## Background
A mine rescue group has to learn the state of closed coal-mine entries after a roof fall or a fire, before anyone walks in. It needs a small four-wheeled exploration rover, driven by radio, that goes in first with a camera and gas monitors. A small firm will build the rovers to order for single customers, about ten a year.

## Goals
- Drive at 0.5 m/s or faster, and run for three hours at a mean draw of 80 W from a 24 V supply.
- Climb a 30° slope, stop on it and stay there, also when the radio link is lost.
- Turn round in an entry 1.2 m wide.
- Keep all four wheels on the floor with one of them on a 200 mm block.
- Show the driver the floor ahead, the roof and the way back: at least 150° to each side, 25° down and 50° up.
- Keep the link over 150 m of straight entry.
- Carry two gas monitors (100 x 74 x 28 mm), their two interfaces (66 x 74 x 28 mm) and a sampler (150 x 30 x 28 mm), all changed without opening the hull, plus 3 kg of payload.
- Warn of methane, then stop the drives, and shut down at the trip level.
- Survive being dragged out dead by a rope, wheels locked, with a pull of 400 N.

## Constraints
- At most 850 mm long, 700 mm wide and 600 mm high on level floor; a flexible aerial may stand higher.
- At least 85 mm of ground clearance.
- 26 kg with the gas instruments, without payload.
- IP65 while driving; charged with the hull closed.
- 12,000 euros each in parts and work, without the gas instruments, and only such tooling as ten rovers a year can repay.

---

**Four wheels on a broken floor**

I start with weight. 26 kg is the aim, but I size for 33 kg with payload, or 324 N, in case the aim slips. On a 280 mm wheel, a 30° slope asks 324 × 0.5 × 0.14 / 4 = 5.7 N m of each wheel. In a turn on the spot, a wheel with a quarter of the weight can pass 0.7 × 81 × 0.14 = 7.9 N m to the floor, and a heavier corner perhaps 10. For shocks I take 1.7 kN on one wheel, a little over five times the whole weight.

A rigid box stands on three wheels as soon as the fourth meets the 200 mm block. Springs would need about 50 mm of travel each way at every wheel, with four arms that carry drives and leads. I split the body lengthwise instead, into two halves joined by one free crosswise pivot. Each half carries the two wheels of its side and pitches as the floor wants.

Steered wheels lose on width. A 280 by 116 mm wheel turned 30° reaches 120 mm from its centre instead of 58, so 636 mm over the wheels becomes 760. The rover therefore steers by skidding. With a 490 mm wheelbase it turns within the circle through its tyre corners, 1.0 m across.

Each half has its wheels in one line, so alone it would fall over inward. The pivot holds it up: with payload, 11.4 kg × 9.81 × 0.174 m is 19 N m, or 0.32 kN on each of two 30 x 55 x 13 ball bearings, 60 mm apart. That is at a standstill: what a skid turn and the 1.7 kN blow add there must be worked out before release. A hollow 7075 shaft is flanged to the left half and a 6061 housing to the right. Two sleeved pins in arc slots, at 85 mm radius, stop the swing at 35° each way. The shaft's 20 mm bore takes the harness across; nothing else may tie the halves together.

**Drives between two walls**

Gearhead, motor, brake and encoder together are 152 mm long, too long for a 116 mm wheel. They lie across the body half, which is 163 mm wide for that reason and leaves 9 mm behind the encoder. The bought 24 V gearmotor gives 0.047 N m/A × 100 × 0.75 × 3 A = 10.6 N m, rated at 10, and 20 N m at the bridge's 5.9 A limit. Its spring-applied brake holds 10 N m at the wheel against the 5.7 of the slope.

The gearhead's own bearings should not see the blow, so the wheel has its own axle. A blow on the outermost cleat row acts 141 mm from the wall. With a ball bearing centred at 14.7 mm and a needle bearing at 61.5 mm, the needle takes 1.7 × 126.3 / 46.8 = 4.6 kN and the ball 2.9 kN, against static ratings of 14.6 and 4.55. The 17 mm axle sees 135 N m at the needle bearing, 288 MPa nominal, which calls for 42CrMo4. At 10 N m the gearhead key bears 46 MPa and the hub key 45.

The wall is 2 mm sheet and can't take such a moment. Behind it I put an 8 mm threaded doubler, inside a 1.5 mm channel welded to both walls. The complete drive goes in from outside on four M5 screws. Its lead is drawn in first, up through a window in the channel.

**Hull and wheels without expensive tools**

A laid-up or moulded shell needs large moulds for twenty halves a year. I bend each tub from 2 mm 5052 sheet and weld in a 5 mm deck frame. The rounded ends, with their lamp pods, switch panel and charge port, are sintered PA12 and need no tool. They are bedded in sealant. Each 3 mm lid closes on 6 mm silicone sponge, squeezed to 4 mm by twelve screws on spacers.

A die-cast wheel would need a die, and a sand-cast one walls of about 4 mm, which is too heavy. Mine is a closed drum of three spun sheets: a 1.5 mm 5052 rim, and an inner disc and outer dish of 1.2 mm 3003, bonded at the laps and screwed to a turned hub. Six bonded rings back the rim. The rubber tyres do need two moulds, one for each slant of the cleats.

**Eyes, power and wires**

The camera stands on a 50 mm mast on the right half. A hobby servo under the lid pans it by 40:30 gears, so that 255° of servo travel gives 340° at the head. A second servo tilts it. The head and yoke weigh 0.4 kg; even 50 mm off the axis they ask 0.2 N m, against 0.5 N m rated. Two leads run down the hollow spindle.

Two lithium iron phosphate batteries of 12.8 V and 12 Ah, one low in each half, make the 24 V supply. Lead-acid ones of the same size would be cheaper and bring no lithium fire underground, but they weigh 4.2 kg more and run out before three hours. This type is much harder to set alight than other lithium cells, though not proof against it. Each battery is charged on its own, at 14.6 V. Their built-in cut-outs must allow series use and 26 A for seconds, 24 for the four bridges at their limit and 2 for the rest, or a hard turn could black out the rover. Uncovering a charge port also bares eight 5.5 mm holes, 1.9 cm², so the hull airs while it charges.

Each half has a drive board for its two motors. The stop button is in series with the contactor, all four brake coils and the bridges' enable, so it works without software. Loss of the link makes the boards drop the same outputs. Turning on the main switch pulls in the relay of the control supply, which then holds itself. At the methane trip the rover sends a last report and the right board lets the relay go. It stays open until someone turns the switch off and on again, in clean air; a timer that woke the rover to sample would switch it on in the gas. The gas instruments sit on the lids under cloth tape and plug into deck sockets.

**Building and opening it**

Tubs are welded and painted, then take doublers, drives and ends. The left half gets its tray and battery before the halves meet; its pivot shaft slides into the right half's bearings and a locknut clamps them. The right tray follows, with a cut-out that clears the pivot, then the right battery. Each lid is plugged up while held 200 mm above its tub. A drive comes out with the wheel off, the lid open and the end caps left on.

**Verdicts**

- Speed: met, π × 0.28 × 41 / 60 = 0.60 m/s.
- Three hours: met. 2 × 12.8 V × 12 Ah is 307 Wh, of which 240 Wh is 78%, and these batteries give nearly all of it at this current. Lead-acid gives at best 80% of 288 Wh, or 230 Wh.
- Slope: met in torque, 5.7 N m against 10 rated and 10 braked. The floor must also give a friction of tan 30° = 0.58, which wet coal may not: to be tested, as is stopping on lost link.
- Turning: met, 1.0 m. On very grippy floor the wheels go over rated torque but stay under peak.
- Block: met, 490 × sin 35° = 281 mm.
- View: met, 170° each way, 30° down, 60° up. Straight ahead, the instruments on the deck hide the first 0.4 m or so of floor in front of the wheels.
- Radio reach: to be tested; the whip stands on the deck for it.
- Instruments: met, all on the decks. Payload: met. 3 kg has room on the rear of the left deck. Loose, it would slide off on a slope, so two crossed straps hold it, through four eyes of 2 mm sheet under the nearest lid screws.
- Methane sequence: missed at the trip, else to be tested. After a trip the supply stays off until it is reset by hand, but the rover is not flameproof: until the relay has opened, and on the live leads up to it after that, a spark can explode the gas; a mine's permit doesn't cure that. All electrics must become flameproof or intrinsically safe, and the outer aluminium, which can strike hot sparks from rusty steel, must be covered or replaced, at a weight and cost to be worked out.
- Towing: met at the lug's eye, 400 N / 48 mm² = 8 MPa, where 5052 yields at about 90 even if the weld has softened it; its weld to the 2 mm belly is to be tested. The brakes have no hand release, so a dead rover must be dragged.
- Size: met, 770 by 636 mm, and 527 mm high with the camera tilted fully up; the whip reaches 849.
- Clearance: met, 97 mm under the tow lugs.
- Mass: missed. Halves of 8.4 and 9.0 kg, wheels with axles 7.85 and head 0.4 make 25.7 kg before the leads, to be weighed. Lead-acid batteries would add 4.2 kg, which hollow axles and cut-out cradles and trays couldn't make up for. The 0.3 kg left won't cover leads and explosion protection: will the buyer accept more than 26?
- IP65: to be tested. Charging with the hull closed: met, through a port on each tail.
- Cost: not costed. Bent sheet, printed ends, spun wheels and bought gearmotors serve it; the lithium batteries and explosion protection work against it.

Two margins are thin. I estimate 187 MPa in the rim under the 1.7 kN blow, against a yield of 193, so a harder one dents it. The motor bridges may near 140 °C at their current limit, which is for seconds only. Both need a test.

Not yet in the model that follows: the payload's two straps, and explosion protection, which holds up its release.

design.py (build123d, millimetres) builds the pieces and their assembly, and ends with product, the parts list, where each made piece names the folder of its shop programs. Its other words: bodies: what moves as one, the first standing still; joins: how the copies of a body hold; joints: a tree, each at 0 in the pose drawn; holds_by: the pair that keeps a setting, or hand, or load; stops: copies that meet at the end of a range; couples: gears, screws, belts and cables; rolls: how it runs on the floor; cables: drawn only; order: each copy with the way it comes from, and how far; show: about six seconds of the product at work; along: threaded on before the wire is fixed; carries: the load of its use; yearly: how many are made in a year; spec: the ratings, loads, sizes and flows of such a product; drives: what moves each axis; tools: tool points with their payload. Part 1 of 4:

FILE: design.py
import functools
import math

from build123d import *


# Mine reconnaissance rover: two body halves on one passive crosswise pivot, four driven wheels, a pan and tilt camera.
# +x is the rover's left, -y is forward. A corner of an outline is (u, v), (u, v, radius) or (u, v, -chamfer).

# ---- Skeleton
WHEEL_D, WHEEL_W, WHEELBASE = 280, 116, 490
WHEEL_X = 202  # inner faces of the wheels
HALF_W, HALF_L, HALF_GAP = 163, 568, 10
HALF_X = (HALF_GAP + HALF_W) / 2
CLEARANCE = 100  # under the belly
PIVOT_RANGE = 35  # each way
PAN_POSE, PAN_RANGE, TILT_RANGE = -30, 170, (-30, 60)

# ---- Body half; its origin is the middle of the belly
SHEET = 2
TUB_H, EDGE_R, CHIN_R = 142, 8, 20
SHOULDER_Z, SHOULDER_R, SLOPE = 88, 50, 28  # nose and tail lean back above the shoulder
AXLE_Z = WHEEL_D / 2 - CLEARANCE
PIVOT_Z = 75
FRAME_T, FRAME_L, WINDOW, WELD_BEVEL = 5, 492, (135, 458), 2  # deck frame
GASKET_T, GASKET_SET, LIMITER_D = 6, 4, 8  # soft sponge: free, and squeezed by a third down to the spacers in its holes
LID_L, LID_R, LID_T = 490, 6, 3
LID_Z = TUB_H + GASKET_SET
DECK_Z = LID_Z + LID_T
LID_PITCH, LID_EDGE = 118, 7  # lid screws
LID_SCREWS = [(s * (HALF_W / 2 - LID_EDGE), k * LID_PITCH) for s in (-1, 1) for k in range(-2, 3)] + [(0, s * 2 * LID_PITCH) for s in (-1, 1)]
EYE_SCREWS = [(s * (HALF_W / 2 - LID_EDGE), k * LID_PITCH) for s in (-1, 1) for k in (0, 1)]  # those of the left lid that also hold the payload's strap eyes
PLAIN_LID_SCREWS = {1: [at for at in LID_SCREWS if at not in EYE_SCREWS], -1: LID_SCREWS}
EYE_W, EYE_H, EYE_FOOT, EYE_SLOT = 22, 14, (-6, 12), (16, 4, 8.5)  # foot: from the screw toward the edge and the middle; slot: width, height, middle
CAP_WALL, CAP_LIP, CAP_BOSS, CAP_HOLE, CAP_PEG_L = 4, 8, (12, 8.5), 6.5, 12
CAP_PLAY, CAP_HEADROOM = 0.5, 1  # sealant fills these: to the tub and at the seams; under the deck frame
CAP_TOP = TUB_H - FRAME_T - CAP_HEADROOM
CAP_TOP_SCREW, CAP_FLOOR_SCREW = (52, 237), (35, 255)  # (+-x, +-y)
LAMP_X, LAMP_Z, LAMP_Y = -26, 133, -279  # lamp pod on each nose
POD_D, POD_L, LAMP_D, LAMP_H, LAMP_PLAY = 42, 32, 34, 12, 0.2
LAMP_LEAD_Z, LAMP_LEAD_HOLE = 127, 10  # the lead's plug passes
BEZEL_SECTION = [(16, 0), (21.1, 0), (21.1, -4, -0.3), (23, -4, -0.3), (23, 3, -1.5), (16, 3, -1)]
PANEL_V, PANEL_SIZE, PANEL_SINK = 33, (138, 32), 1  # sunk switch panel on each tail
STOP_X, SWITCH_X, VENT_X = 36, -17, -54  # across that panel
GUARD_RIBS, GUARD_V, GUARD_H, GUARD_T = (-38, 4, 68), (11, 48), 28, 5  # sill and ribs that stand out beyond stop button and switch
GUARD_DRAIN = (14, 4)  # slots at the sill's root
PORT_X, PORT_Z, PORT_D, PORT_BORE = 10, 76, 38, 32  # charge port on each tail
PORT_OUT, PORT_IN, PORT_FLOOR, PORT_BEAD = 12, 10, 3, 0.4  # its collar's length outside and inside; the bead keeps the cover on
PORT_VENTS, PORT_VENT_D, PORT_VENT_PCD = 8, 5.5, 25  # 1.9 cm2 round the socket: the hull airs whenever it is charged
COVER_T, COVER_SKIRT, COVER_GRIP, TETHER = 2, 7, 0.3, (8, 9)  # the port's rubber cover; its tether's width and reach
LUG_T, LUG_W, LUG_ROOT, LUG_Y, LUG_R, LUG_EYE = 3, 44, 222, 298, 18, 20  # tow lug under each tail
# Sections of the bought panel fittings
STOP_BODY = [(7, -28), (7, -10), (8, -10), (8, 0), (10, 0), (10, 5), (6.1, 5), (6.1, -1)]
STOP_HEAD, STOP_TRAVEL = [(6, 3), (6, 13), (15, 15), (15, 27, 6)], 4
MAIN_SWITCH = [(5.5, -28), (5.5, -10), (6, -10), (6, 0), (9, 0), (9, 6), (4, 10), (3, 24, 2)]
VENT = [(6, -10), (6, 0), (8.5, 0), (8.5, 6, 2)]
CHARGE_SOCKET, CHARGE_POLES = [(5.5, -14), (5.5, -10), (6, -10), (6, 0), (7.5, 0), (7.5, 2), (6, 2), (6, 8)], (-2, 2)
PAYLOAD_SOCKET = [(5, -16), (5, -10), (6, -10), (6, 0), (8, 0), (8, 2), (5, 2), (5, 8)]  # a feed-through with a plug on each side
ANTENNA_SOCKET = [(4, -16), (4, -9), (6, -9), (6, 0)]
PAYLOAD_PLUG, ANTENNA_PLUG = (10, 6, 15, 14, 8, 20), (8, 7, 11, 14, 10, 16)  # angled plugs: bore, its depth, outside, height; the outlet's height and reach
CLEAR = {3: 3.4, 4: 4.5, 5: 5.5, 8: 9, 12: 12.2, 16: 16.2}  # clearance holes by thread

# ---- Wheel; z runs outward from its inner face
RIM_R, RIM_NECK_R, RIM_W, RIM_CROWN, RIM_T, RIM_MOUTH_R = 128, 121, 111, 56, 1.5, 107
CROWN_R, RIM_CORNER_R = 200, 5
RIM_RING_W, RIM_RING_T, RIM_RING_Z, RIM_RING_PITCH = 8, 1.5, 21.5, 14.5  # six rings back the tread: 1.7 kN on any cleat leaves the rim under its yield
RIM_RING_RADII, STRAIGHT_RINGS = (126.3, 125.1, 123.2, 121.4), 3  # three of the first size, then one of each up the taper
PAN_T = 1.2  # spun inner disc and dish
DISC_Z, DISH_Z, DISH_FLOOR_R, DISH_TOP_R, DISH_R = 10, 64, 37, 104, 115
BOND = 0.1  # glue line
TREAD_T, BEAD_R = 2.5, 111
CLEATS, CLEAT_TWIST, CLEAT_ROOT, CLEAT_TIP = 24, 40, 21, 6  # flanks sloped to leave a four-segment mould
CLEAT_ROWS = [(3, 129.5, 135.5), (29, 129.5, 139), (55, 129.5, 140), (81, 126.5, 136.5), (107, 123, 129)]  # z, root radius, tip radius
HUB_D, HUB_FLANGE_D, HUB_WAIST_D, HUB_PILOT_D = 44, 70, 27, 25
DISC_PCD, HUB_CAP_PCD, HUB_CAP_D, HUB_CAP_T = 60, 36, 64, 6
HUB_Z, HUB_HEAD = 5, 8
BELL_D, BELL_BORE, BELL_Z, BELL_FLOOR = HUB_D, 39.5, 45, 4  # the hub reaches back over the axle housing
HUB_CAP_Z = DISH_Z + PAN_T

# ---- Wheel drive
WHEEL_Z = WHEEL_X - HALF_GAP / 2 - HALF_W
# A blow of 1.7 kN on the outermost cleat row puts 4.6 kN on the needle bearing and 2.9 kN on the ball bearing: static safeties of 3.2 and 1.6
AXLE_BEARING = (17, 30, 13, 22)  # RNA4903 on its inner ring, 14.6 kN static: bore, outside, width, over the inner ring
SOCKET_BEARING = (25, 42, 9, 30.4)  # 6905-2RS, 4.55 kN static; it locates the axle both ways
AXLE_CLIP, CLIP_SLOT = (23.9, 1.2, 3, 4.4), 1.3  # DIN 471 25 x 1.2: groove, thickness, back, lugs
NEEDLE_CLIP = (31, 1.2, 1.5)  # snap ring SB 30: groove, thickness, width
AXLE_SEAL = (17, 30, 7)  # DIN 3760
AXLE_D = AXLE_BEARING[0]
MOUNT_T, MOUNT_FLOOR, MOUNT_BORE, MOUNT_LIP, MOUNT_PLAY, HEAD_POCKET = 8, 4, 37, 2, 0.2, 8
END_FLOAT = 0.2
SOCKET_BEARING_Z, AXLE_BEARING_Z, SEAL_Z = MOUNT_T + MOUNT_LIP + END_FLOAT, 55, 70
HOUSING_END = SEAL_Z + AXLE_SEAL[2]
HOUSING_FLANGE_D, HOUSING_FLANGE_T, HOUSING_D, HOUSING_NOSE_D, HOUSING_PCD, HEAD_HOLE = 72, 5, 48, 37, 60, 9.5
HOUSING_CONE, HOUSING_LEDGE = (30, 37), 2  # from barrel to nose; the shoulders behind the outer rings
WALL_SCREWS, MOUNT_SCREWS = 45, 0  # first of four on that circle: mount to wall, housing to mount
HOUSING_RING, SCREW_RING, RING_CORD, RING_GROOVE = 45, 6, 1.5, (2, 1.15)  # O-ring bores, cord; groove width and depth
RING_POCKET = SCREW_RING + RING_CORD + RING_GROOVE[0]
AXLE_DOUBLER, AXLE_DOUBLER_R, AXLE_DOUBLER_T = 54, 8, 8
BEAM_T, BEAM_INSIDE, BEAM_REACH = 1.5, AXLE_DOUBLER + 1, 19  # channel round each gearmotor; reach: from the axle toward the end
GEARHEAD_D, GEARHEAD_L, MOTOR_PCD, MOTOR_BOSS = 42, 56, 35, (28, 2)
MOTOR_D, MOTOR_L, BRAKE_D, BRAKE_L, ENCODER_D, ENCODER_L = 38, 64, 34, 18, 30, 14
MOTOR_LEAD_D, MOTOR_LEAD_R, MOTOR_LEAD_Z = 5, 16, -143  # the flying lead leaves the encoder's cover here
BEAM_WINDOW, BEAM_WINDOW_AT = (26, 40), (-5, MOTOR_LEAD_Z + 10)  # the lead's plug, 33 x 10, goes up through it before the motor goes in
WALL_HOLE = GEARHEAD_D + 0.4
SHAFT_D, SHAFT_L = 12, 40
AXLE_FROM, AXLE_TO, SOCKET_DEPTH, END_THREAD = 7, WHEEL_Z + HUB_CAP_Z + 2, 37.5, 20
AXLE_COLLAR, AXLE_BODY_D, AXLE_HOLLOW = (29, 2.5), 22, (6.8, 50)  # the end thread's tap drill goes on, to lighten the axle
MOTOR_KEY, MOTOR_KEY_Z = (4, 28, 2.5, 1.8), 24.5  # DIN 6885: width, length, depth in shaft, depth in hub; 46 MPa at 10 N m
RUNOUT_D, RUNOUT_Z = 5, 41  # cross hole in which the socket's keyway ends
HUB_KEY, HUB_KEY_Z = (5, 18, 3, 2.3), 89  # 45 MPa at 10 N m
TIGHT, GRIP, FIRM, PUSH, SLIP = 0.01, 0.01, 0.02, 0.02, 0.04  # on a diameter: k6 journal, M7 seat, N7 seat, H7 or g6 push fit, sliding pilot

# ---- Body pivot; z runs from the middle of the gap into the right half
PIVOT_BEARING = (30, 55, 13, 38)  # 6006-2RS
PIVOT_SEAL = (35, 55, 8)
PIVOT_CLIP = (58, 2, 5, 6.8)  # DIN 472 55 x 2
PIVOT_BEARING_Z, PIVOT_SPAN, PIVOT_SEAL_Z, PIVOT_END = 11, 60, 2.5, 97
PIVOT_NUT_Z = PIVOT_BEARING_Z + PIVOT_SPAN + PIVOT_BEARING[2]
PIVOT_BORE, PIVOT_FLANGE_D, PIVOT_FLANGE_T, PIVOT_PCD, PIVOT_RING = 20, 96, 12, 80, 88
PIVOT_THREAD = 7.5  # blind, since the screws stand on the wet side of the O-rings
SPACER_D, SPACER_COLLAR = 35, (54, 4, 2.5)  # two collars centre the spacer until the shaft is in: diameter, from the end, width
PIVOT_HOUSING_D, PIVOT_SPIGOT_D = 64, 40
WALL_IN = HALF_GAP / 2 + SHEET
DOUBLER_T, DOUBLER_D, SLOT_DOUBLER_L = 4, 128, 204
STOP_R, SLEEVE_D, SLEEVE_BORE, SLEEVE_L, SLOT_PLAY = 85, 14, 8.2, 5, 0.8
STOP_PINS = [(0, -STOP_R), (0, STOP_R)]

# ---- Battery and electronics, in the half's coordinates
BATTERY, BATTERY_Y, BATTERY_TABS = (98, 151, 94), -127, (34, 62)
CRADLE_T, CRADLE_W, CRADLE_EAR, CRADLE_LIP, BATTERY_PLAY = 1.5, 132, 60, 40, 1.5
CRADLE_WINDOW = (34, 120)  # lightens the floor between the spot welds
PAD_T, PAD_SET, CLAMP_X, CLAMP_W, CLAMP_T = 10, 6.8, 60, 24, 4
BATTERY_Z = SHEET + CRADLE_T
CLAMP_Z = BATTERY_Z + BATTERY[2] + PAD_SET
BUFFER = 15
TRAY, TRAY_Y = (132, 250), 81
TRAY_Z = SHEET + BUFFER
TRAY_TOP = TRAY_Z + SHEET
TRAY_NOTCH = (-13, 35)  # corner of the right tray's cut-out, by which it lifts past the pivot
BUFFER_X, BUFFER_Y = 58, (-37, 196)
BUFFERS = {side: [(-BUFFER_X, BUFFER_Y[0]), (-BUFFER_X, BUFFER_Y[1]), (BUFFER_X, y), (BUFFER_X, BUFFER_Y[1])] for side, y in ((1, BUFFER_Y[0]), (-1, TRAY_NOTCH[1] + 8))}
CLINCH_M3, CLINCH_M4, STANDOFF_L = (3, 4.2, 6.3, 1.5), (4, 5.4, 7.9, 2), 8  # thread, shank, body, height
CLINCH_HOLE = CLINCH_M3[1]
BOARD, BOARD_T, BOARD_Y, BOARD_HOLES = (104, 76), 1.6, 166, (96, 68)
BOARD_Z = TRAY_Z + STANDOFF_L
COMPUTER, COMPUTER_Y, STACK_PITCH = (3.55 * IN, 3.775 * IN), 10, 16.8  # PC/104
PC104_HOLES = [(0.2, 0.2), (3.35, 0.2), (0.35, 3.575), (3.25, 3.575)]  # PC/104 standard: inches from the card's corner
COMPUTER_HOLES = [(x * IN - COMPUTER[0] / 2, y * IN - COMPUTER[1] / 2) for x, y in PC104_HOLES]
STACK_POSTS = [(x, COMPUTER_Y + y) for x, y in COMPUTER_HOLES]
EAR, EAR_T = 10, 2  # mounting ears of the boxed units
RADIO, RADIO_AT = (80, 56, 24), (-14, 93, 0)  # length, width, height; x, y, turn
COMPASS, COMPASS_AT = (40, 26, 14), (52, 93, 90)
CONVERTER, CONVERTERS_AT = (64, 34, 18), [(-30.5, 0, -90), (8, 64, 0)]
STRIP, STRIP_AT, STRIP_WAYS, STRIP_ROWS = (72, 24, 14), (-53, 81, 90), 6, 12
BATTERY_WAY, RETURN_WAY, ZERO_WAY, CONTROL_WAY, SWITCHED_WAY, DRIVE_WAY = range(STRIP_WAYS)  # return and zero are linked
CONTACTOR, CONTACTOR_AT = (32, 32, 30), (49, 100, 90)
VIDEO, VIDEO_AT = (50, 36, 20), (-4, 106, 0)
FUSE, BRANCH_FUSE_AT = (44, 18, 14), (-57, 2, 90)
FUSE_X, CHARGE_FUSE, CHARGE_X = -20, (22, 22, 14), 34  # main fuse and charge fuse, on each battery's clamp
INLINE, INLINE_Y, INLINE_Z = (16, 42, 8), 160, 112  # the main switch's plug, on the outer wall: width, mated length, height
MAST_INLINE, MAST_INLINE_AT, MAST_LEAD_PITCH = (18, 36, 8), (0, 120), 5  # the plug of servos and camera, under the right lid
CLIPS_Y, CLIP_Z, CLIP_H = (-70, 70), 86, 6  # cable clips on the outer wall
TERMINAL_H = 5  # terminals and sockets on top of the units, at these places:
STRIP_SCREWS = [((way - (STRIP_WAYS - 1) / 2) * STRIP[0] / STRIP_WAYS, row * STRIP_ROWS / 2) for way in range(STRIP_WAYS) for row in (-1, 1)]
CONVERTER_PINS = [(-27, y) for y in (12, 6, -9)]  # in +, in -, out
CONTACTOR_PINS = [(-8, -8), (8, -8), (-8, 8), (8, 8)]  # contact in and out, coil + and -
VIDEO_PINS = [(-18, 0), (18, 8), (18, -8)]  # antenna, camera, supply
RADIO_PINS = [(30, 0), (-30, 0)]  # antenna, serial
FUSE_PINS = [(16, 0), (-16, 0)]
CHARGE_PINS = [(-5, 7), (5, 7)]
COMPUTER_PORTS = [(x, 34) for x in range(-30, 31, 12)]
TRAY_WINDOWS = [((0, BOARD_Y), (80, 52)), ((0, COMPUTER_Y), (60, 76)), (RADIO_AT[:2], (64, 36))]  # under the board; on the left also under computer and radio
LEFT_UNITS = [(RADIO, RADIO_AT), (COMPASS, COMPASS_AT)]
RIGHT_UNITS = [*((CONVERTER, at) for at in CONVERTERS_AT), (STRIP, STRIP_AT), (CONTACTOR, CONTACTOR_AT), (VIDEO, VIDEO_AT), (FUSE, BRANCH_FUSE_AT)]
VH, XH, SL, XT30 = (3.96, 8.5, 16), (2.5, 5.8, 10), (2.54, 5, 16), (5, 5.2, 20)  # plugs: pitch, depth, mated height
PIN_HOLES = {VH: 1.7, XH: 1, SL: 1.1, XT30: 1.8}
SOCKETS = {"supply": (0, -29, 2, XT30), "front motor": (-27, -29, 8, VH), "rear motor": (27, -29, 8, VH), "control": (43, 20, 3, VH), "stop": (44, 9.5, 2, VH),
           "bus": (-30, 31, 4, XH), "pan": (-13, 31, 3, SL), "tilt": (2, 31, 3, SL), "lamp": (17, 31, 2, XH), "coil": (31, 31, 2, XH), "payload": (-43, 7, 4, XH)}  # x, y, ways

# ---- Mast and camera head; heights are from the deck
MAST_AT = (42.5, 208)
MAST_FOOT_D, MAST_D, MAST_STEP, MAST_H = 46, 50, 42, 141
BAND_H, BAND_T = 38, 2
MAST_FLOOR, MAST_THROAT, MAST_BORES, MAST_PILOT_D, MAST_PCD, MAST_THREAD = 16, 21, (41, 46), 28, 38, 11
PAN_BEARING = (15, 24, 5, 17.9)  # 6802-2RS
PAN_SEAL = (17, 28, 7)  # DIN 3760
MAST_CAP_T, MAST_CAP_PLUG, MAST_CAP_SCREW_Z = 4, 18, -13
TOP_BEARING_Z = MAST_CAP_T - PAN_SEAL[2] - 0.5 - PAN_BEARING[2]  # in the mast cap
SPINDLE_BORE, SPINDLE_FLANGE_D, SPINDLE_FLANGE_T, SPINDLE_PCD = 10, 31, 5, 23
SPINDLE_FLAT = (6, 0.5)  # width and depth
SPINDLE_FLANGE_Z = MAST_H + MAST_CAP_T + 2
PLATE_D, PLATE_T, PLATE_WEB, CABLE_BUSH_D = 72, 7, 3, 12
CABLE_BUSH_GRIP = 4  # the bush seals in the spindle's mouth, below the joints of yoke and plate
PLATE_RECESS = (66, 2.5)  # in its underside
PLATE_TOP = SPINDLE_FLANGE_Z + SPINDLE_FLANGE_T + PLATE_WEB
YOKE_W, YOKE_DEPTH, YOKE_R, YOKE_T, TILT_H = 52, 34, 14, 3, 52
HEAD_CABLE_D, HEAD_CABLE_X, TILT_PIN_L = 3, 2, 6
HEAD_X, HEAD_Y, HEAD_Z, HEAD_R, HEAD_WALL = (-22, 24), (-46, 15), (-24, 44), 9, 3
SNOUT_Z, SNOUT_D, SNOUT_L, CAMERA_D, CAMERA_L = 9, 29, 22, 23, 36
SPOT_Z, SPOT_D, SPOT_L = 33, 12, 22  # small lamp over the lens
GROMMET_Z, GROMMET_D = -11.5, 9
HEAD_SCREWS = [(-36, -19), (-41, 39), (-17, 39)]  # (y, z)
SERVO, SERVO_AXIS, SERVO_UP, SERVO_EARS, SERVO_EAR_T = (40.4, 20, 36.7), 10.1, 10, 54.5, 2.5  # standard servo
SERVO_HOLES = [(-SERVO_AXIS + s * 24.75, y) for s in (-1, 1) for y in (-5, 5)]
HORN_D, HORN_T, HORN_TOP, HORN_PCD, HORN_SCREW_D = 20, 4, 17.6, 14, 6
MODULE, PAN_TEETH, SERVO_TEETH, GEAR_W, BACKLASH = 1, 30, 40, 6, 0.1
GEAR_SPAN = MODULE * (PAN_TEETH + SERVO_TEETH) / 2
SPACER_L, SERVO_PLATE_T, GEAR_HUB = 30, 3, (24, 9)
SERVO_DROP = LID_T + SPACER_L
SERVO_POSTS = [(x, y) for x in (-36, 17) for y in (-20, 20)]
GEAR_Z = HORN_TOP - SERVO_DROP

# ---- Antennas and instruments, on the decks
WHIP_AT, WHIP_L = (52, 204), 600
STUB_AT, STUB_L, STUB_D = (-54, 86), 230, 11
PAYLOAD_SOCKET_AT = (-30, -14)
MONITOR, PACK_L, PUMP, CASE_R = (74, 100, 28), 66, (30, 150, 28), 6
MONITORS_AT, PACKS_AT, PUMP_AT = [(15, -160), (22, -168)], [(-4, -71), (22, -80)], (-37, -125)  # left, right
TAPE_T, TAPE_W, TAPE_R, TAPE_FLANK, TAPE_FOOT, TAPE_ANGLE, TAPE_LAP = 0.5, 22, 2, 6, 10, 16, 22
STRAP_BACK = 8  # a monitor's strap lies behind its display
WIDE_SPAN = MONITORS_AT[1][0] - PUMP_AT[0] + (MONITOR[0] + PUMP[0]) / 2
# Strips of tape on the noses, seen square to the slope: from, to, width
RIGHT_STRIPS = [((22, 52), (-58, -45), TAPE_W), ((10, 48), (60, -34), TAPE_W), ((6, 70), (68, 70), 36), ((62, 2), (62, 60), 12)]
LEFT_STRIPS = [((6, 68), (68, 68), 44), ((14, 52), (62, 4), TAPE_W)]
EDGE_STRIPS = [((-65, -4), (-65, 44), 14)]


# ---- Sketches and bodies that several pieces use
UP = (Align.CENTER, Align.CENTER, Align.MIN)
DOWN = (Align.CENTER, Align.CENTER, Align.MAX)
LEAN = math.tan(math.radians(SLOPE))
SLOPE_FACE = Plane((0, -HALF_L / 2, SHOULDER_Z), (1, 0, 0), (0, -1, LEAN))
PORT_FACE = Plane((PORT_X, -HALF_L / 2, PORT_Z), (1, 0, 0), (0, -1, 0))


def outline(corners, plane=Plane.XZ):
    """A face through corners, which may be rounded or chamfered."""
    with BuildSketch(plane) as sketch:
        Polygon(*[c[:2] for c in corners], align=None)
        for u, v, size in (c for c in corners if len(c) == 3):
            corner = sketch.vertices().sort_by_distance((u, v, 0))[0]
            if size > 0:
                fillet(corner, size)
            else:
                chamfer(corner, -size)
    return sketch.sketch


def thickened(path, t):
    """The corners of a sheet that lies to the left of a path; the path's radii are inside radii."""
    ways = [math.atan2(b[1] - a[1], b[0] - a[0]) for a, b in zip(path, path[1:])]
    near, far = [], []
    for (u, v, *radius), before, after in zip(path, ways[:1] + ways, ways + ways[-1:]):
        turn = math.remainder(after - before, math.tau)
        reach, way = t / math.cos(turn / 2), before + turn / 2
        near.append((u, v, *(r + t * (turn > 0) for r in radius)))
        far.append((u - reach * math.sin(way), v + reach * math.cos(way), *(r + t * (turn < 0) for r in radius)))
    return near + far[::-1]


def bolt_circle(pcd, count, start=45):
    return [(pcd / 2 * math.cos(a), pcd / 2 * math.sin(a)) for a in (math.radians(start + 360 * k / count) for k in range(count))]


def side_view(inset, top):
    """The corners of a body half's side, drawn in by inset."""
    y, z = HALF_L / 2 - inset, SHOULDER_Z - inset * math.tan(math.radians(SLOPE / 2))
    tail = [(y, inset, CHIN_R - inset), (y, z, SHOULDER_R - inset), (y - (top - z) * LEAN, top)]
    return tail + [(-c[0], *c[1:]) for c in tail[::-1]]


@functools.cache
def hull(inset, top):
    """The skin of a body half, drawn in by inset and cut off at top."""
    with BuildPart() as body:
        extrude(outline(side_view(inset, TUB_H + 3 * EDGE_R), Plane.YZ), HALF_W / 2 - inset, both=True)
        fillet(body.edges().filter_by(Axis.X, reverse=True), EDGE_R - inset)
        split(bisect_by=Plane.XY.offset(top), keep=Keep.BOTTOM)
    return body.part


@functools.cache
def midbody(inset, top):
    """All that lies between the seams of nose and tail, drawn in by inset."""
    with BuildPart() as body:
        extrude(outline(side_view(EDGE_R + inset, top), Plane.YZ), HALF_W, both=True)
        Box(2 * HALF_W, HALF_L - 2 * (CHIN_R + inset), 2 * CHIN_R)
    return body.part


# ---- Body
def make_tub(side):
    """Belly and both walls of the left (1) or right (-1) half."""
    with BuildPart() as tub:
        extrude(outline(thickened(tub_path(), SHEET)), HALF_L / 2, both=True)
        add(midbody(0, TUB_H + 1), mode=Mode.INTERSECT)
        with BuildSketch(Plane.YZ.offset(side * HALF_W / 2)):
            with Locations((-WHEELBASE / 2, AXLE_Z), (WHEELBASE / 2, AXLE_Z)):
                Circle(WALL_HOLE / 2)
                with Locations(*bolt_circle(HOUSING_PCD, 4, WALL_SCREWS)):
                    Circle(CLEAR[5] / 2)
        with BuildSketch(Plane.YZ.offset(-side * HALF_W / 2)):
            with Locations((0, PIVOT_Z)):
                Circle((PIVOT_SPIGOT_D if side > 0 else PIVOT_HOUSING_D) / 2 + 0.15)
                with Locations(*bolt_circle(PIVOT_PCD, 6, 30)):
                    Circle(CLEAR[5] / 2)
                if side > 0:
                    with Locations(*[pin[::-1] for pin in STOP_PINS]):
                        Circle(CLEAR[5] / 2)
        with BuildSketch():
            with Locations(*BUFFERS[side], *corners_of([2 * v for v in CAP_FLOOR_SCREW], 0)):
                Circle(CLEAR[4] / 2)
        extrude(amount=2 * SHEET, both=True, mode=Mode.SUBTRACT)
    return tub.part


def tub_path():
    return [(-HALF_W / 2, TUB_H), (-HALF_W / 2, 0, EDGE_R - SHEET), (HALF_W / 2, 0, EDGE_R - SHEET), (HALF_W / 2, TUB_H)]


def make_tow_lug():
    """Welded under the belly, within the rear wheel's outline. A rope on it drags the rover out with its brakes set: with payload and at a friction of 1, about 280 N on the level, 385 N up 30 degrees."""
    with BuildPart() as lug:
        with BuildSketch():
            side = [(LUG_W / 2, LUG_ROOT), (LUG_W / 2, HALF_L / 2 - CHIN_R), (LUG_R, LUG_Y)]
            Polygon(*side, *[(-x, y) for x, y in side[::-1]], align=None)
            with Locations((0, LUG_Y)):
                Circle(LUG_R)
                Circle(LUG_EYE / 2, mode=Mode.SUBTRACT)
        extrude(amount=LUG_T)
        fillet(lug.edges().filter_by(Axis.Z).group_by(Axis.Y)[0], 6)
    return lug.part


def peg_holes():
    return corners_of([2 * v for v in CAP_TOP_SCREW], 0)


def make_deck_frame():
    """Welded between the walls, upside down on a flat table, so that it lies flush with their edges; it ties them above the axles and takes the lid's screws."""
    with BuildPart() as frame:
        with BuildSketch():
            Rectangle(HALF_W - 2 * SHEET, FRAME_L)
            RectangleRounded(*WINDOW, 5, mode=Mode.SUBTRACT)
            with Locations(*LID_SCREWS):
                Circle(2, mode=Mode.SUBTRACT)  # M4
            with Locations(*peg_holes()):
                Circle(CLEAR[4] / 2, mode=Mode.SUBTRACT)
        extrude(amount=FRAME_T)
        chamfer(frame.faces().sort_by(Axis.Z)[-1].outer_wire().edges().filter_by(Axis.Y), WELD_BEVEL)  # the seam is dressed flush
    return frame.part


@functools.cache
def end_cap():
    """The rounded end of a half, with a lip that goes inside the tub. Two bosses are screwed to the floor, and they alone set its height;
    the upper two stand clear of the deck frame, and a headless screw, bottomed in each, pegs it in the frame without drawing it up."""
    top, boss_d, boss_h = CAP_TOP, *CAP_BOSS
    with BuildPart() as lip:
        add(hull(SHEET + CAP_PLAY, LID_Z))
        add(midbody(CAP_LIP, top - 3), mode=Mode.SUBTRACT)
    with BuildPart() as boss:
        Cylinder(boss_d / 2, boss_h, align=UP)
        chamfer(boss.edges().filter_by(GeomType.CIRCLE), 0.8)
    with BuildPart() as cap:
        add(hull(0, LID_Z))
        add(midbody(-CAP_PLAY, LID_Z + 1), mode=Mode.SUBTRACT)
        add(lip.part)
        with Locations((0, 0, top)):
            Box(2 * HALF_W, FRAME_L + 2 * CAP_PLAY, 3 * FRAME_T, align=UP, mode=Mode.SUBTRACT)
        add(hull(CAP_WALL, top - 3), mode=Mode.SUBTRACT)
        split(bisect_by=Plane.XZ.offset(WINDOW[1] / 2 + 1))
        with Locations(*spots(cap_screws(CAP_FLOOR_SCREW), SHEET), *spots(cap_screws(CAP_TOP_SCREW), top, FLIP)):
            add(boss.part)
            Cylinder(2.5, CAP_HOLE, align=UP, mode=Mode.SUBTRACT)  # M4 insert
        axle, wall = Plane((0, -WHEELBASE / 2, AXLE_Z), (0, -1, 0), (-1, 0, 0)), HALF_W / 2 - SHEET
        with BuildSketch(axle.offset(-wall), axle.offset(wall)):  # room for doubler and axle beam, on either side
            RectangleRounded(AXLE_DOUBLER + 1, AXLE_DOUBLER + 1, AXLE_DOUBLER_R + 0.5)
            Rectangle(2 * BEAM_REACH + 1, BEAM_INSIDE + 2 * BEAM_T + 1)
        extrude(amount=AXLE_DOUBLER_T + 1, both=True, mode=Mode.SUBTRACT)
    return cap.part


def make_nose_cap():
    face = Plane((LAMP_X, LAMP_Y, LAMP_Z), z_dir=(0, 1, 0))
    with BuildPart() as pod:
        with Locations(face):
            Cylinder(POD_D / 2, POD_L, align=UP)
        fillet(pod.edges().sort_by(Axis.Y)[-1], 6)
    with BuildPart() as cap:
        add(end_cap())
        add(pod.part)
        with Locations(face):
            Cylinder(LAMP_D / 2 + LAMP_PLAY, LAMP_H, align=UP, mode=Mode.SUBTRACT)
            Cylinder(LAMP_D / 2 - 2, POD_L - CAP_WALL, align=UP, mode=Mode.SUBTRACT)
        with Locations(Plane((LAMP_X, LAMP_Y, LAMP_LEAD_Z), z_dir=(0, 1, 0))):
            Cylinder(LAMP_LEAD_HOLE / 2, POD_L, align=UP, mode=Mode.SUBTRACT)
    return cap.part


def charge_port():
    """The collar and floor round the charge socket; z = 0 is the floor's outer face"""
    r, bore, hole = PORT_D / 2, PORT_BORE / 2, CLEAR[12] / 2 + 0.1
    with BuildPart() as port:
        revolve(outline([(hole, 0), (hole, -PORT_FLOOR), (bore, -PORT_FLOOR), (bore, -PORT_IN), (r, -PORT_IN), (r, PORT_OUT - 4), (r + PORT_BEAD, PORT_OUT - 3),
                         (r + PORT_BEAD, PORT_OUT, -1), (bore, PORT_OUT, -0.5), (bore, 0)]), Axis.Z)
        with Locations(*bolt_circle(PORT_VENT_PCD, PORT_VENTS)):
            Hole(PORT_VENT_D / 2)
    return port.part


def make_tail_cap(holes):
    """holes: (place across the switch panel, thread) of each fitting."""
    port = charge_port()
    with BuildPart() as cap:
        add(end_cap())
        with BuildSketch(SLOPE_FACE), Locations((0, PANEL_V)):
            RectangleRounded(*PANEL_SIZE, 6)
        extrude(amount=-PANEL_SINK, mode=Mode.SUBTRACT)
        with BuildSketch(SLOPE_FACE):
            for x, thread in holes:
                with Locations((x, PANEL_V)):
                    Circle(CLEAR[thread] / 2 + 0.1)
        extrude(amount=-CAP_WALL - 1, mode=Mode.SUBTRACT)
        with Locations(PORT_FACE):
            Cylinder(PORT_BORE / 2 + 1, 2 * PORT_IN, mode=Mode.SUBTRACT)
            add(port)
    return cap.part


def make_left_tail_cap():
    return make_tail_cap([(VENT_X, 12)])


def make_right_tail_cap():
    """A prop or wall that the rover backs into meets the guard; a hand reaches stop button and switch from above."""
    (low, high), root = GUARD_V, -PANEL_SINK - 1
    with BuildPart() as guard:
        for x in GUARD_RIBS:
            extrude(outline([(low, root), (high, root), (high, GUARD_H, 10), (low, GUARD_H, 2)], Plane.YZ.offset(x)), GUARD_T / 2, both=True)
        sill = [(low, root), (low + GUARD_T, root), (low + GUARD_T, GUARD_H, 2), (low, GUARD_H, 2)]
        extrude(outline(sill, Plane.YZ.offset(GUARD_RIBS[0])), GUARD_RIBS[-1] - GUARD_RIBS[0], dir=(1, 0, 0))
        with Locations((STOP_X, low, root), (SWITCH_X, low, root)):
            Box(GUARD_DRAIN[0], 3 * GUARD_T, GUARD_DRAIN[1] - root, align=UP, mode=Mode.SUBTRACT)
    with BuildPart() as cap:
        add(make_tail_cap([(STOP_X, 16), (SWITCH_X, 12), (VENT_X, 12)]))
        with Locations(SLOPE_FACE):
            add(guard.part)
    return cap.part


def make_lid(side):
    with BuildPart() as lid:
        with BuildSketch():
            RectangleRounded(HALF_W, LID_L, LID_R)
            with Locations(*LID_SCREWS):
                Circle(CLEAR[4] / 2, mode=Mode.SUBTRACT)
            with Locations(PAYLOAD_SOCKET_AT, WHIP_AT if side > 0 else STUB_AT):
                Circle(CLEAR[12] / 2, mode=Mode.SUBTRACT)
            if side < 0:
                with Locations(MAST_AT):
                    Circle(MAST_PILOT_D / 2 + 0.15, mode=Mode.SUBTRACT)
                    with Locations(*bolt_circle(MAST_PCD, 4)):
                        Circle(CLEAR[4] / 2, mode=Mode.SUBTRACT)
                    with Locations(Pos(0, -GEAR_SPAN) * Rot(0, 0, 90)), Locations(*SERVO_POSTS):
                        Circle(CLEAR[3] / 2, mode=Mode.SUBTRACT)
        extrude(amount=LID_T)
    return lid.part


def make_strap_eye():
    """Under a screw of the left lid; a strap over the payload runs through its upright leaf."""
    (edge, leaf), (slot_w, slot_h, slot_z) = EYE_FOOT, EYE_SLOT
    with BuildPart() as eye:
        extrude(outline(thickened([(edge, 0), (leaf, 0, SHEET), (leaf, EYE_H)], SHEET)), EYE_W / 2, both=True)
        fillet(eye.edges().filter_by(Axis.X).group_by(Axis.Z)[-1], 3)
        Hole(CLEAR[4] / 2)
        with BuildSketch(Plane.YZ), Locations((0, slot_z)):
            SlotOverall(slot_w, slot_h)
        extrude(amount=2 * leaf, mode=Mode.SUBTRACT)
    return eye.part


def make_lid_gasket():
    with BuildPart() as gasket:
        with BuildSketch():
            RectangleRounded(HALF_W, LID_L, LID_R)
            RectangleRounded(*WINDOW, 5, mode=Mode.SUBTRACT)
            with Locations(*LID_SCREWS):
                Circle(LIMITER_D / 2 - 0.15, mode=Mode.SUBTRACT)
        extrude(amount=GASKET_T)
    return gasket.part


def make_lamp_bezel():
    with BuildPart() as bezel:
        revolve(outline(BEZEL_SECTION), Axis.Z)
    return bezel.part


# ---- Wheel
@functools.cache
def carcass():
    """The tyre without its cleats: it lies on the rim, and its bead covers the edge of the dish."""
    with BuildPart() as body:
        revolve(outline([*tyre_seat(), (BEAD_R, WHEEL_W), *tyre_crown()[::-1]]), Axis.Z)
    return body.part


def tyre_crown():
    return [(RIM_R + TREAD_T, 0), (RIM_R + TREAD_T, RIM_CROWN, CROWN_R), (RIM_NECK_R + TREAD_T, WHEEL_W, 8)]


def tyre_seat():
    return [(RIM_R, 0), (RIM_R, RIM_CROWN, CROWN_R + RIM_T), (RIM_NECK_R, RIM_W, RIM_CORNER_R),
            (DISH_R + 0.5, RIM_W), (DISH_R + 0.5, RIM_W + PAN_T), (BEAD_R, RIM_W + PAN_T)]


def cleat(hand):
    with BuildPart() as bar:
        for z, root, tip in CLEAT_ROWS:
            turn = hand * CLEAT_TWIST * (z - CLEAT_ROWS[2][0]) / (CLEAT_ROWS[-1][0] - CLEAT_ROWS[0][0])
            with BuildSketch(Plane.XY.offset(z).rotated((0, 0, turn))):
                Polygon((root, -CLEAT_ROOT / 2), (tip, -CLEAT_TIP / 2), (tip, CLEAT_TIP / 2), (root, CLEAT_ROOT / 2), align=None)
        loft()
    return bar.part


def make_tyre(hand):
    """hand: 1 for cleats on a right-hand helix, -1 for a left-hand one."""
    with BuildPart() as tyre:
        add(carcass())
        bar = cleat(hand)
        with PolarLocations(0, CLEATS):
            add(bar)
    return tyre.part


def rim_path():
    return [(RIM_R, 0), (RIM_R, RIM_CROWN, CROWN_R), (RIM_NECK_R, RIM_W, RIM_CORNER_R - RIM_T), (RIM_MOUTH_R, RIM_W)]


def make_rim():
    with BuildPart() as rim:
        revolve(outline(thickened(rim_path(), RIM_T)), Axis.Z)
    return rim.part


def make_rim_ring(radius):
    """Bedded in epoxy and filleted on both sides, the smallest first. Four seat in the rim's taper; the last two are pushed in to a depth gauge."""
    with BuildPart() as ring:
        with BuildSketch():
            Circle(radius)
            Circle(radius - RIM_RING_W, mode=Mode.SUBTRACT)
        extrude(amount=RIM_RING_T)
    return ring.part


def disc_path():
    lip = RIM_R - RIM_T - BOND - PAN_T
    return [(BELL_D / 2 + 0.15, DISC_Z), (lip, DISC_Z, 3), (lip, 0)]


def make_inner_disc():
    with BuildPart() as disc:
        revolve(outline(thickened(disc_path(), PAN_T)), Axis.Z)
        with Locations((0, 0, DISC_Z + PAN_T)), Locations(*bolt_circle(DISC_PCD, 4)):
            Hole(CLINCH_M4[1] / 2)
    return disc.part


def dish_path():
    return [(HUB_PILOT_D / 2 + 0.15, DISH_Z), (DISH_FLOOR_R, DISH_Z, 10), (DISH_TOP_R, RIM_W, 6), (DISH_R, RIM_W)]


def make_dish():
    with BuildPart() as dish:
        revolve(outline(thickened(dish_path(), PAN_T)), Axis.Z)
        with Locations((0, 0, HUB_CAP_Z)), Locations(*bolt_circle(HUB_CAP_PCD, 4)):
            Hole(CLEAR[4] / 2)
    return dish.part


def hub_section():
    r, waist, flange, pilot, bell, back = HUB_D / 2, HUB_WAIST_D / 2, HUB_FLANGE_D / 2, HUB_PILOT_D / 2, BELL_D / 2, BELL_Z + BELL_FLOOR
    return [(BELL_BORE / 2, HUB_Z, -1), (flange, HUB_Z, -1), (flange, DISC_Z, -0.5), (bell, DISC_Z), (bell, back), (waist, back), (waist, DISH_Z - HUB_HEAD),
            (r, DISH_Z - HUB_HEAD), (r, DISH_Z, -0.5), (pilot, DISH_Z), (pilot, DISH_Z + 1, -0.3), (AXLE_D / 2, DISH_Z + 1, -0.5), (AXLE_D / 2, BELL_Z, -0.5), (BELL_BORE / 2, BELL_Z)]


def make_hub():
    width, _, _, depth = HUB_KEY
    with BuildPart() as hub:
        revolve(outline(hub_section()), Axis.Z)
        Box(AXLE_D / 2 + depth, width, HUB_CAP_Z, align=(Align.MIN, Align.CENTER, Align.MIN), mode=Mode.SUBTRACT)  # DIN 6885 keyway
        with Locations(*bolt_circle(DISC_PCD, 4)):
            Hole(CLEAR[4] / 2)
        with Locations((0, 0, DISH_Z)), Locations(*bolt_circle(HUB_CAP_PCD, 4)):
            Cylinder(2, HUB_HEAD, align=DOWN, mode=Mode.SUBTRACT)  # M4
    return hub.part


def hub_cap_section():
    return [(CLEAR[8] / 2, 2), (AXLE_D / 2 + 0.1, 2), (AXLE_D / 2 + 0.1, 0, -0.3), (HUB_CAP_D / 2, 0, -0.3), (HUB_CAP_D / 2, 3.5), (22, HUB_CAP_T), (CLEAR[8] / 2, HUB_CAP_T)]


def make_hub_cap():
    with BuildPart() as cap:
        revolve(outline(hub_cap_section()), Axis.Z)
        with Locations((0, 0, HUB_CAP_T)), Locations(*bolt_circle(HUB_CAP_PCD, 4)):
            Hole(CLEAR[4] / 2)
    return cap.part


def axle_housing_section():
    """The bore is stepped and relieved: the needle bearing is pressed into the far seat, behind a snap ring, and the ball bearing slides into the near one.
    The seal goes in from the wheel's side."""
    near, far, seal = (SOCKET_BEARING[1] + PUSH) / 2, (AXLE_BEARING[1] - FIRM) / 2, AXLE_SEAL[1] / 2
    flange, barrel, nose, relief = HOUSING_FLANGE_D / 2, HOUSING_D / 2, HOUSING_NOSE_D / 2, AXLE_BEARING[1] / 2 + 0.5
    face, step, shoulder = MOUNT_T + HOUSING_FLANGE_T, SOCKET_BEARING_Z + SOCKET_BEARING[2], AXLE_BEARING_Z + AXLE_BEARING[2]
    room, throat, (cone_from, cone_to) = SOCKET_BEARING[1] / 2 - HOUSING_LEDGE, AXLE_BEARING[1] / 2 - HOUSING_LEDGE + 0.5, HOUSING_CONE
    groove, land = NEEDLE_CLIP[0] / 2, AXLE_BEARING_Z - CLIP_SLOT
    return [(near, MOUNT_T, -0.5), (flange, MOUNT_T, -0.3), (flange, face, -0.3), (barrel, face, 1), (barrel, cone_from), (nose, cone_to), (nose, HOUSING_END, -1),
            (seal, HOUSING_END, -0.5), (seal, SEAL_Z), (throat, SEAL_Z), (throat, shoulder), (far, shoulder),
            (far, AXLE_BEARING_Z), (groove, AXLE_BEARING_Z), (groove, land), (far, land), (far, land - 2), (relief, land - 4),
            (relief, cone_to - 2), (room, cone_from), (room, step), (near, step)]


def ring_groove(bore, z, way):
    """The section of the groove for an O-ring of that bore, in a face at z."""
    r, (width, depth) = (bore + RING_CORD) / 2, RING_GROOVE
    return outline([(r - width / 2, z), (r + width / 2, z), (r + width / 2, z + way * depth), (r - width / 2, z + way * depth)])


def make_axle_housing():
    with BuildPart() as housing:
        revolve(outline(axle_housing_section()), Axis.Z)
        revolve(ring_groove(HOUSING_RING, MOUNT_T, 1), Axis.Z, mode=Mode.SUBTRACT)
        with Locations(*bolt_circle(HOUSING_PCD, 4, MOUNT_SCREWS)):
            Hole(CLEAR[5] / 2)
        with Locations(*bolt_circle(HOUSING_PCD, 4, WALL_SCREWS)):
            Hole(HEAD_HOLE / 2)  # round the heads of the screws into the wall
    return housing.part


# ---- Mast and camera head
def mast_section():
    seat, (low, high), foot = (PAN_BEARING[1] - GRIP) / 2, [d / 2 for d in MAST_BORES], -LID_T
    return [(seat, foot, -0.3), (MAST_PILOT_D / 2, foot, -0.3), (MAST_PILOT_D / 2, 0), (MAST_FOOT_D / 2, 0, -0.3), (MAST_FOOT_D / 2, MAST_STEP - 5),
            (MAST_D / 2, MAST_STEP), (MAST_D / 2, MAST_H, -0.3), (high, MAST_H, -0.5), (high, MAST_STEP + 5), (low, MAST_STEP), (low, MAST_FLOOR),
            (MAST_THROAT / 2, MAST_FLOOR), (MAST_THROAT / 2, foot + PAN_BEARING[2]), (seat, foot + PAN_BEARING[2])]


def radial(count, r, z, start=90):
    """Places round the z axis whose own z points outward."""
    return [Rot(0, 0, start + 360 * k / count) * Pos(r, 0, z) * Rot(0, 90, 0) for k in range(count)]


def make_mast():
    with BuildPart() as mast:
        revolve(outline(mast_section()), Axis.Z)
        with Locations(*bolt_circle(MAST_PCD, 4)):
            Cylinder(2, MAST_THREAD, align=UP, mode=Mode.SUBTRACT)  # M4
        with Locations(*radial(3, MAST_D / 2, MAST_H + MAST_CAP_SCREW_Z)):
            Hole(CLEAR[3] / 2, 5)
    return mast.part


def mast_cap_section():
    seat, plug, seal, ledge = (PAN_BEARING[1] - GRIP) / 2, (MAST_BORES[1] - SLIP) / 2, PAN_SEAL[1] / 2, MAST_CAP_T - PAN_SEAL[2]
    return [(MAST_THROAT / 2, -MAST_CAP_PLUG), (plug, -MAST_CAP_PLUG, -1), (plug, 0), (MAST_D / 2, 0, -0.3), (MAST_D / 2, MAST_CAP_T, -0.5),
            (seal, MAST_CAP_T, -0.5), (seal, ledge), (seat, ledge, -0.3), (seat, TOP_BEARING_Z), (MAST_THROAT / 2, TOP_BEARING_Z)]


def make_mast_cap():
    with BuildPart() as cap:
        revolve(outline(mast_cap_section()), Axis.Z)
        with Locations(*radial(3, MAST_BORES[1] / 2, MAST_CAP_SCREW_Z)):
            Hole(1.5, 14)  # M3
    return cap.part


def pan_plate_section():
    pilot, recess, floor = SPINDLE_FLANGE_D / 2 + 0.05, PLATE_RECESS[0] / 2, PLATE_RECESS[1] - PLATE_T
    return [(CABLE_BUSH_D / 2, -PLATE_WEB), (pilot, -PLATE_WEB), (pilot, floor, -0.3), (recess, floor), (recess, -PLATE_T, -0.3),
            (PLATE_D / 2, -PLATE_T, -0.5), (PLATE_D / 2, 0, -1), (CABLE_BUSH_D / 2, 0)]


def make_pan_plate():
    with BuildPart() as plate:
        revolve(outline(pan_plate_section()), Axis.Z)
        with Locations(*bolt_circle(SPINDLE_PCD, 4)):
            Hole(CLEAR[3] / 2)
    return plate.part


def yoke_path():
    x, top = YOKE_W / 2 + YOKE_T, TILT_H + YOKE_R + 1
    return [(-x, top), (-x, 0, YOKE_T), (x, 0, YOKE_T), (x, top)]


def make_yoke():
    with BuildPart() as yoke:
        extrude(outline(thickened(yoke_path(), YOKE_T)), YOKE_DEPTH, both=True)
        with BuildSketch(Plane.YZ):
            Polygon((-YOKE_DEPTH / 2, 0), (YOKE_DEPTH / 2, 0), (YOKE_DEPTH / 2, 14), (YOKE_R, TILT_H), (-YOKE_R, TILT_H), (-YOKE_DEPTH / 2, 14), align=None)
            with Locations((0, TILT_H)):
                Circle(YOKE_R)
        extrude(amount=YOKE_W, both=True, mode=Mode.INTERSECT)
        Hole(CLEAR[12] / 2 + 0.1)
        with Locations(*bolt_circle(SPINDLE_PCD, 4)):
            Hole(CLEAR[3] / 2)
        with Locations(Plane((YOKE_W / 2, 0, TILT_H), z_dir=(1, 0, 0))), Locations(*bolt_circle(HORN_PCD, 4)):
            Hole(CLEAR[3] / 2, 2 * YOKE_T)
        with Locations(Plane((-YOKE_W / 2, 0, TILT_H), z_dir=(1, 0, 0))):
            Hole(3, 2 * YOKE_T)  # reamed for the bush
    return yoke.part


def head_side():
    (y0, y1), (z0, z1) = HEAD_Y, HEAD_Z
    return [(y0, z0, HEAD_R), (y1, z0, HEAD_R), (y1, z1, HEAD_R), (y0, z1, HEAD_R)]


TILT_SERVO = Location(Plane((YOKE_W / 2 - HORN_TOP, 0, 0), (0, 0, -1), (1, 0, 0)))  # in the head, whose origin is on the tilt axis
LENS = Location(Plane((0, HEAD_Y[0] - SNOUT_L, SNOUT_Z), z_dir=(0, 1, 0)))
SPOT = Location(Plane((0, HEAD_Y[0] - 12, SPOT_Z), z_dir=(0, 1, 0)))


def make_head_shell():
    (x0, x1), front = HEAD_X, HEAD_Y[0]
    with BuildPart() as shell:
        extrude(outline(head_side(), Plane.YZ.offset(x0)), x1 - x0, dir=(1, 0, 0))
        fillet(shell.faces().sort_by(Axis.X)[-1].edges(), 2)
        with BuildSketch(Plane.YZ.offset(x0)):
            with Locations((sum(HEAD_Y) / 2, sum(HEAD_Z) / 2)):
                RectangleRounded(HEAD_Y[1] - front - 2 * HEAD_WALL, HEAD_Z[1] - HEAD_Z[0] - 2 * HEAD_WALL, HEAD_R - HEAD_WALL)
            with Locations(*HEAD_SCREWS):
                Circle(3.2, mode=Mode.SUBTRACT)
        extrude(amount=x1 - x0 - HEAD_WALL, mode=Mode.SUBTRACT)
        with Locations(LENS):
            Cylinder(SNOUT_D / 2, CAMERA_L + 4, align=UP)
        with Locations(SPOT):
            Cylinder(SPOT_D / 2 + 2.5, SPOT_L + 2, align=UP)
        with Locations(LENS):
            Cylinder(CAMERA_D / 2 + 0.15, CAMERA_L + 2, align=UP, mode=Mode.SUBTRACT)
            Cylinder(CAMERA_D / 2 - 2, CAMERA_L + 4, align=UP, mode=Mode.SUBTRACT)
        with Locations(SPOT):
            Cylinder(SPOT_D / 2 + 0.15, SPOT_L, align=UP, mode=Mode.SUBTRACT)
            Cylinder(SPOT_D / 2 - 2, SPOT_L + 2, align=UP, mode=Mode.SUBTRACT)
        with Locations(TILT_SERVO * Pos(0, 0, SERVO_EAR_T)), Locations(*SERVO_HOLES):
            Box(6, 8, x1 - TILT_SERVO.position.X - SERVO_EAR_T - 2, align=UP)  # posts for the servo's ears
            Cylinder(1.15, 9, align=UP, mode=Mode.SUBTRACT)
        with Locations(Plane.YZ.offset(x0)), Locations(*HEAD_SCREWS):
            Cylinder(1.15, 9, align=UP, mode=Mode.SUBTRACT)
        with Locations(Plane.YZ.offset(x1)):
            Hole(HORN_D / 2 + 0.4, HEAD_WALL)
        with Locations(Plane((0, front, GROMMET_Z), z_dir=(0, 1, 0))):
            Hole(GROMMET_D / 2, HEAD_WALL + 0.5)
    return shell.part


def make_head_cover():
    x0 = HEAD_X[0] - HEAD_WALL
    with BuildPart() as cover:
        extrude(outline(head_side(), Plane.YZ.offset(x0)), HEAD_WALL, dir=(1, 0, 0))
        chamfer(cover.faces().sort_by(Axis.X)[0].edges(), 0.5)
        with Locations(Plane.YZ.offset(x0)):
            Cylinder(5, 6.4, align=UP)
            Cylinder(2, 5, align=UP, mode=Mode.SUBTRACT)  # M3 insert for the tilt pin
            with Locations(*HEAD_SCREWS):
                Hole(1.6)
    return cover.part

# ---- Tapes that hold the instruments
def nose_tape_path():
    y = -HALF_L / 2
    return [(y, CHIN_R), (y, SHOULDER_Z, SHOULDER_R), (y + (DECK_Z - SHOULDER_Z) * LEAN, DECK_Z, TAPE_R), (-LID_L / 2 + TAPE_LAP, DECK_Z)]


def make_nose_tape(strips):
    with BuildPart() as tape:
        extrude(outline(thickened(nose_tape_path(), TAPE_T), Plane.YZ), HALF_W / 2, both=True)
        with BuildSketch(SLOPE_FACE):
            for a, b, width in strips:
                with Locations(((a[0] + b[0]) / 2, (a[1] + b[1]) / 2)):
                    Rectangle(math.dist(a, b), width, math.degrees(math.atan2(b[1] - a[1], b[0] - a[0])))
        extrude(amount=TUB_H, dir=(SLOPE_FACE.z_dir + (0, -1, 0)).normalized(), both=True, mode=Mode.INTERSECT)
    return tape.part


def cross_strap_path(span):
    top, heel = span / 2, span / 2 + TAPE_FLANK
    half = [(top, MONITOR[2], CASE_R), (heel, 0, TAPE_R), (heel + TAPE_FOOT, 0)]
    return [(-c[0], *c[1:]) for c in half[::-1]] + half


def make_cross_strap(span):
    """Two strips that cross over an instrument and stick to the deck on both sides."""
    with BuildPart() as strap:
        extrude(outline(thickened(cross_strap_path(span), TAPE_T)), span, both=True)
        with BuildSketch():
            for way in (-1, 1):
                Rectangle(2 * span, TAPE_W, way * TAPE_ANGLE)
        extrude(amount=2 * MONITOR[2], both=True, mode=Mode.INTERSECT)
    return strap.part


# ---- Bought units that show
def make_instrument(size, corner=CASE_R, display=False):
    width, length, height = size
    with BuildPart() as case:
        Box(width, length, height, align=UP)
        fillet(case.edges(), corner)
        if display:
            with BuildSketch(Plane.XY.offset(height)), Locations((0, 17 - length / 2)):
                RectangleRounded(44, 16, 2)
            extrude(amount=-0.8, mode=Mode.SUBTRACT)
        with Locations(Plane((0, -length / 2, height / 2), (1, 0, 0), (0, -1, 0))), GridLocations(18, 0, 3 if display else 1, 1):
            Hole(3.5, 1.5)  # gas ports and display
    return case.part


def make_lamp():
    with BuildPart() as lamp:
        revolve(outline([(0, -LAMP_H), (LAMP_D / 2, -LAMP_H, -0.5), (LAMP_D / 2, 0), (15.5, 0), (15.5, 3, 2.5), (0, 3)]), Axis.Z)
    return lamp.part


def make_antenna(base_d, base_h, rod_d, length):
    """An antenna on its 50 ohm bulkhead base, M12 x 1."""
    with BuildPart() as antenna:
        revolve(outline([(0, ANTENNA_SOCKET[0][1]), *ANTENNA_SOCKET, (base_d / 2, 0), (base_d / 2, base_h - 8), (rod_d / 2, base_h),
                         (rod_d / 2, length, rod_d / 3), (0, length)]), Axis.Z)
        with BuildSketch():
            RegularPolygon(base_d / 2 + 0.5, 6, major_radius=False)
        extrude(amount=4)
    return antenna.part


def make_sleeve(bore, outside, length):
    with BuildPart() as sleeve:
        Cylinder(outside / 2, length, align=UP)
        Hole(bore / 2)
    return sleeve.part


# ---- Inside of the wheel drive
def make_axle_doubler():
    """Bonded to the outer wall, in the end of the axle beam; it takes the drive's screws. Its bevels clear the beam's weld."""
    half = AXLE_DOUBLER / 2
    with BuildPart() as plate:
        extrude(outline([(-half, 0), (half, 0), (half, AXLE_DOUBLER_T, -WELD_BEVEL), (-half, AXLE_DOUBLER_T, -WELD_BEVEL)], Plane.YZ), AXLE_DOUBLER, both=True)
        with BuildSketch():
            RectangleRounded(AXLE_DOUBLER, AXLE_DOUBLER, AXLE_DOUBLER_R)
        extrude(amount=AXLE_DOUBLER_T, mode=Mode.INTERSECT)
        Hole(WALL_HOLE / 2)
        with Locations(*bolt_circle(HOUSING_PCD, 4, WALL_SCREWS)):
            Hole(2.5)  # M5
    return plate.part


def beam_path():
    half = BEAM_INSIDE / 2 + BEAM_T
    return [(BEAM_REACH, half), (-half, half, BEAM_T), (-half, -half, BEAM_T), (BEAM_REACH, -half)]


def make_axle_beam():
    """A channel round the gearmotor, welded to both walls on a jig through the axle hole: it takes the wheel's moment off the outer wall."""
    with BuildPart() as beam:
        extrude(outline(thickened(beam_path(), BEAM_T), Plane.XY.offset(-SHEET)), HALF_W - 2 * SHEET, dir=(0, 0, -1))
        with BuildSketch(Plane.XZ), Locations(BEAM_WINDOW_AT):
            RectangleRounded(*BEAM_WINDOW, 5)
        extrude(amount=BEAM_INSIDE, both=True, mode=Mode.SUBTRACT)
    return beam.part


def motor_mount_section():
    pilot, flange, lip, bore, top = (MOTOR_BOSS[0] + SLIP) / 2, HOUSING_FLANGE_D / 2, (SOCKET_BEARING[1] - MOUNT_PLAY) / 2, MOUNT_BORE / 2, MOUNT_T + MOUNT_LIP
    return [(pilot, 0, -0.3), (flange, 0, -0.5), (flange, MOUNT_T, -0.3), (lip, MOUNT_T), (lip, top, -0.4), (bore, top, -0.3), (bore, MOUNT_FLOOR), (pilot, MOUNT_FLOOR)]


def make_motor_mount():
    """Carries the gearhead and shuts the ball bearing in. Its lip has play in the housing, so the axle's socket
    centres the gearhead by its shaft before the screws between housing and mount are tightened."""
    with BuildPart() as mount:
        revolve(outline(motor_mount_section()), Axis.Z)
        revolve(ring_groove(HOUSING_RING, 0, 1), Axis.Z, mode=Mode.SUBTRACT)
        with Locations(*bolt_circle(HOUSING_PCD, 4, WALL_SCREWS)):
            Hole(CLEAR[5] / 2)
            Hole(RING_POCKET / 2, RING_GROOVE[1])  # an O-ring round each screw
        with Locations(*bolt_circle(HOUSING_PCD, 4, MOUNT_SCREWS)):
            Hole(2.5)  # M5
        with Locations((0, 0, MOUNT_FLOOR)), Locations(*bolt_circle(MOTOR_PCD, 4)):
            Hole(CLEAR[4] / 2)
            Cylinder(HEAD_POCKET / 2, MOUNT_T, align=UP, mode=Mode.SUBTRACT)
    return mount.part


def axle_section(stock=0):
    """stock: what is left on the journals and in the socket for grinding."""
    near, far, hub_seat, socket = (SOCKET_BEARING[0] + TIGHT) / 2 + stock, (AXLE_D + TIGHT) / 2 + stock, (AXLE_D - SLIP) / 2 + stock, SHAFT_D / 2 - stock
    collar, body, socket_end, collar_from = AXLE_COLLAR[0] / 2, AXLE_BODY_D / 2, AXLE_FROM + SOCKET_DEPTH, SOCKET_BEARING_Z + SOCKET_BEARING[2]
    collar_to, groove, groove_from = collar_from + AXLE_COLLAR[1], AXLE_CLIP[0] / 2, SOCKET_BEARING_Z - CLIP_SLOT
    return [(0, socket_end), (socket, socket_end), (socket, AXLE_FROM, -1), (near, AXLE_FROM, -0.5),
            (near, groove_from), (groove, groove_from), (groove, SOCKET_BEARING_Z), (near, SOCKET_BEARING_Z), (near, collar_from), (collar, collar_from, -0.3),
            (collar, collar_to, -0.3), (body, collar_to, 2), (body, AXLE_BEARING_Z, -0.5), (far, AXLE_BEARING_Z), (far, HOUSING_END),
            (hub_seat, HOUSING_END + 1), (hub_seat, AXLE_TO, -1), (0, AXLE_TO)]


def keyway(key, z, shaft_d):
    """The floor of a shaft's keyway, which opens toward +x."""
    width, length, depth, _ = key
    with BuildSketch(Plane((shaft_d / 2 - depth, 0, z), (0, 0, 1), (1, 0, 0))) as floor:
        SlotOverall(length, width)
    return floor.sketch


def make_axle():
    width, _, _, depth = MOTOR_KEY
    with BuildPart() as axle:
        revolve(outline(axle_section()), Axis.Z)
        extrude(keyway(HUB_KEY, HUB_KEY_Z, AXLE_D), AXLE_D, mode=Mode.SUBTRACT)
        with Locations((0, 0, AXLE_FROM)):
            Box(SHAFT_D / 2 + depth, width, RUNOUT_Z - AXLE_FROM, align=(Align.MIN, Align.CENTER, Align.MIN), mode=Mode.SUBTRACT)
        with Locations(*radial(1, AXLE_BODY_D / 2, RUNOUT_Z, 0)):
            Hole(RUNOUT_D / 2, AXLE_BODY_D / 2)
        with Locations((0, 0, AXLE_TO)):
            Hole(4, END_THREAD)  # M8
            Hole(AXLE_HOLLOW[0] / 2, AXLE_HOLLOW[1])
    return axle.part


def make_key(key):
    with BuildPart() as bar:
        with BuildSketch():
            SlotOverall(key[1], key[0])
        extrude(amount=key[0])
    return bar.part
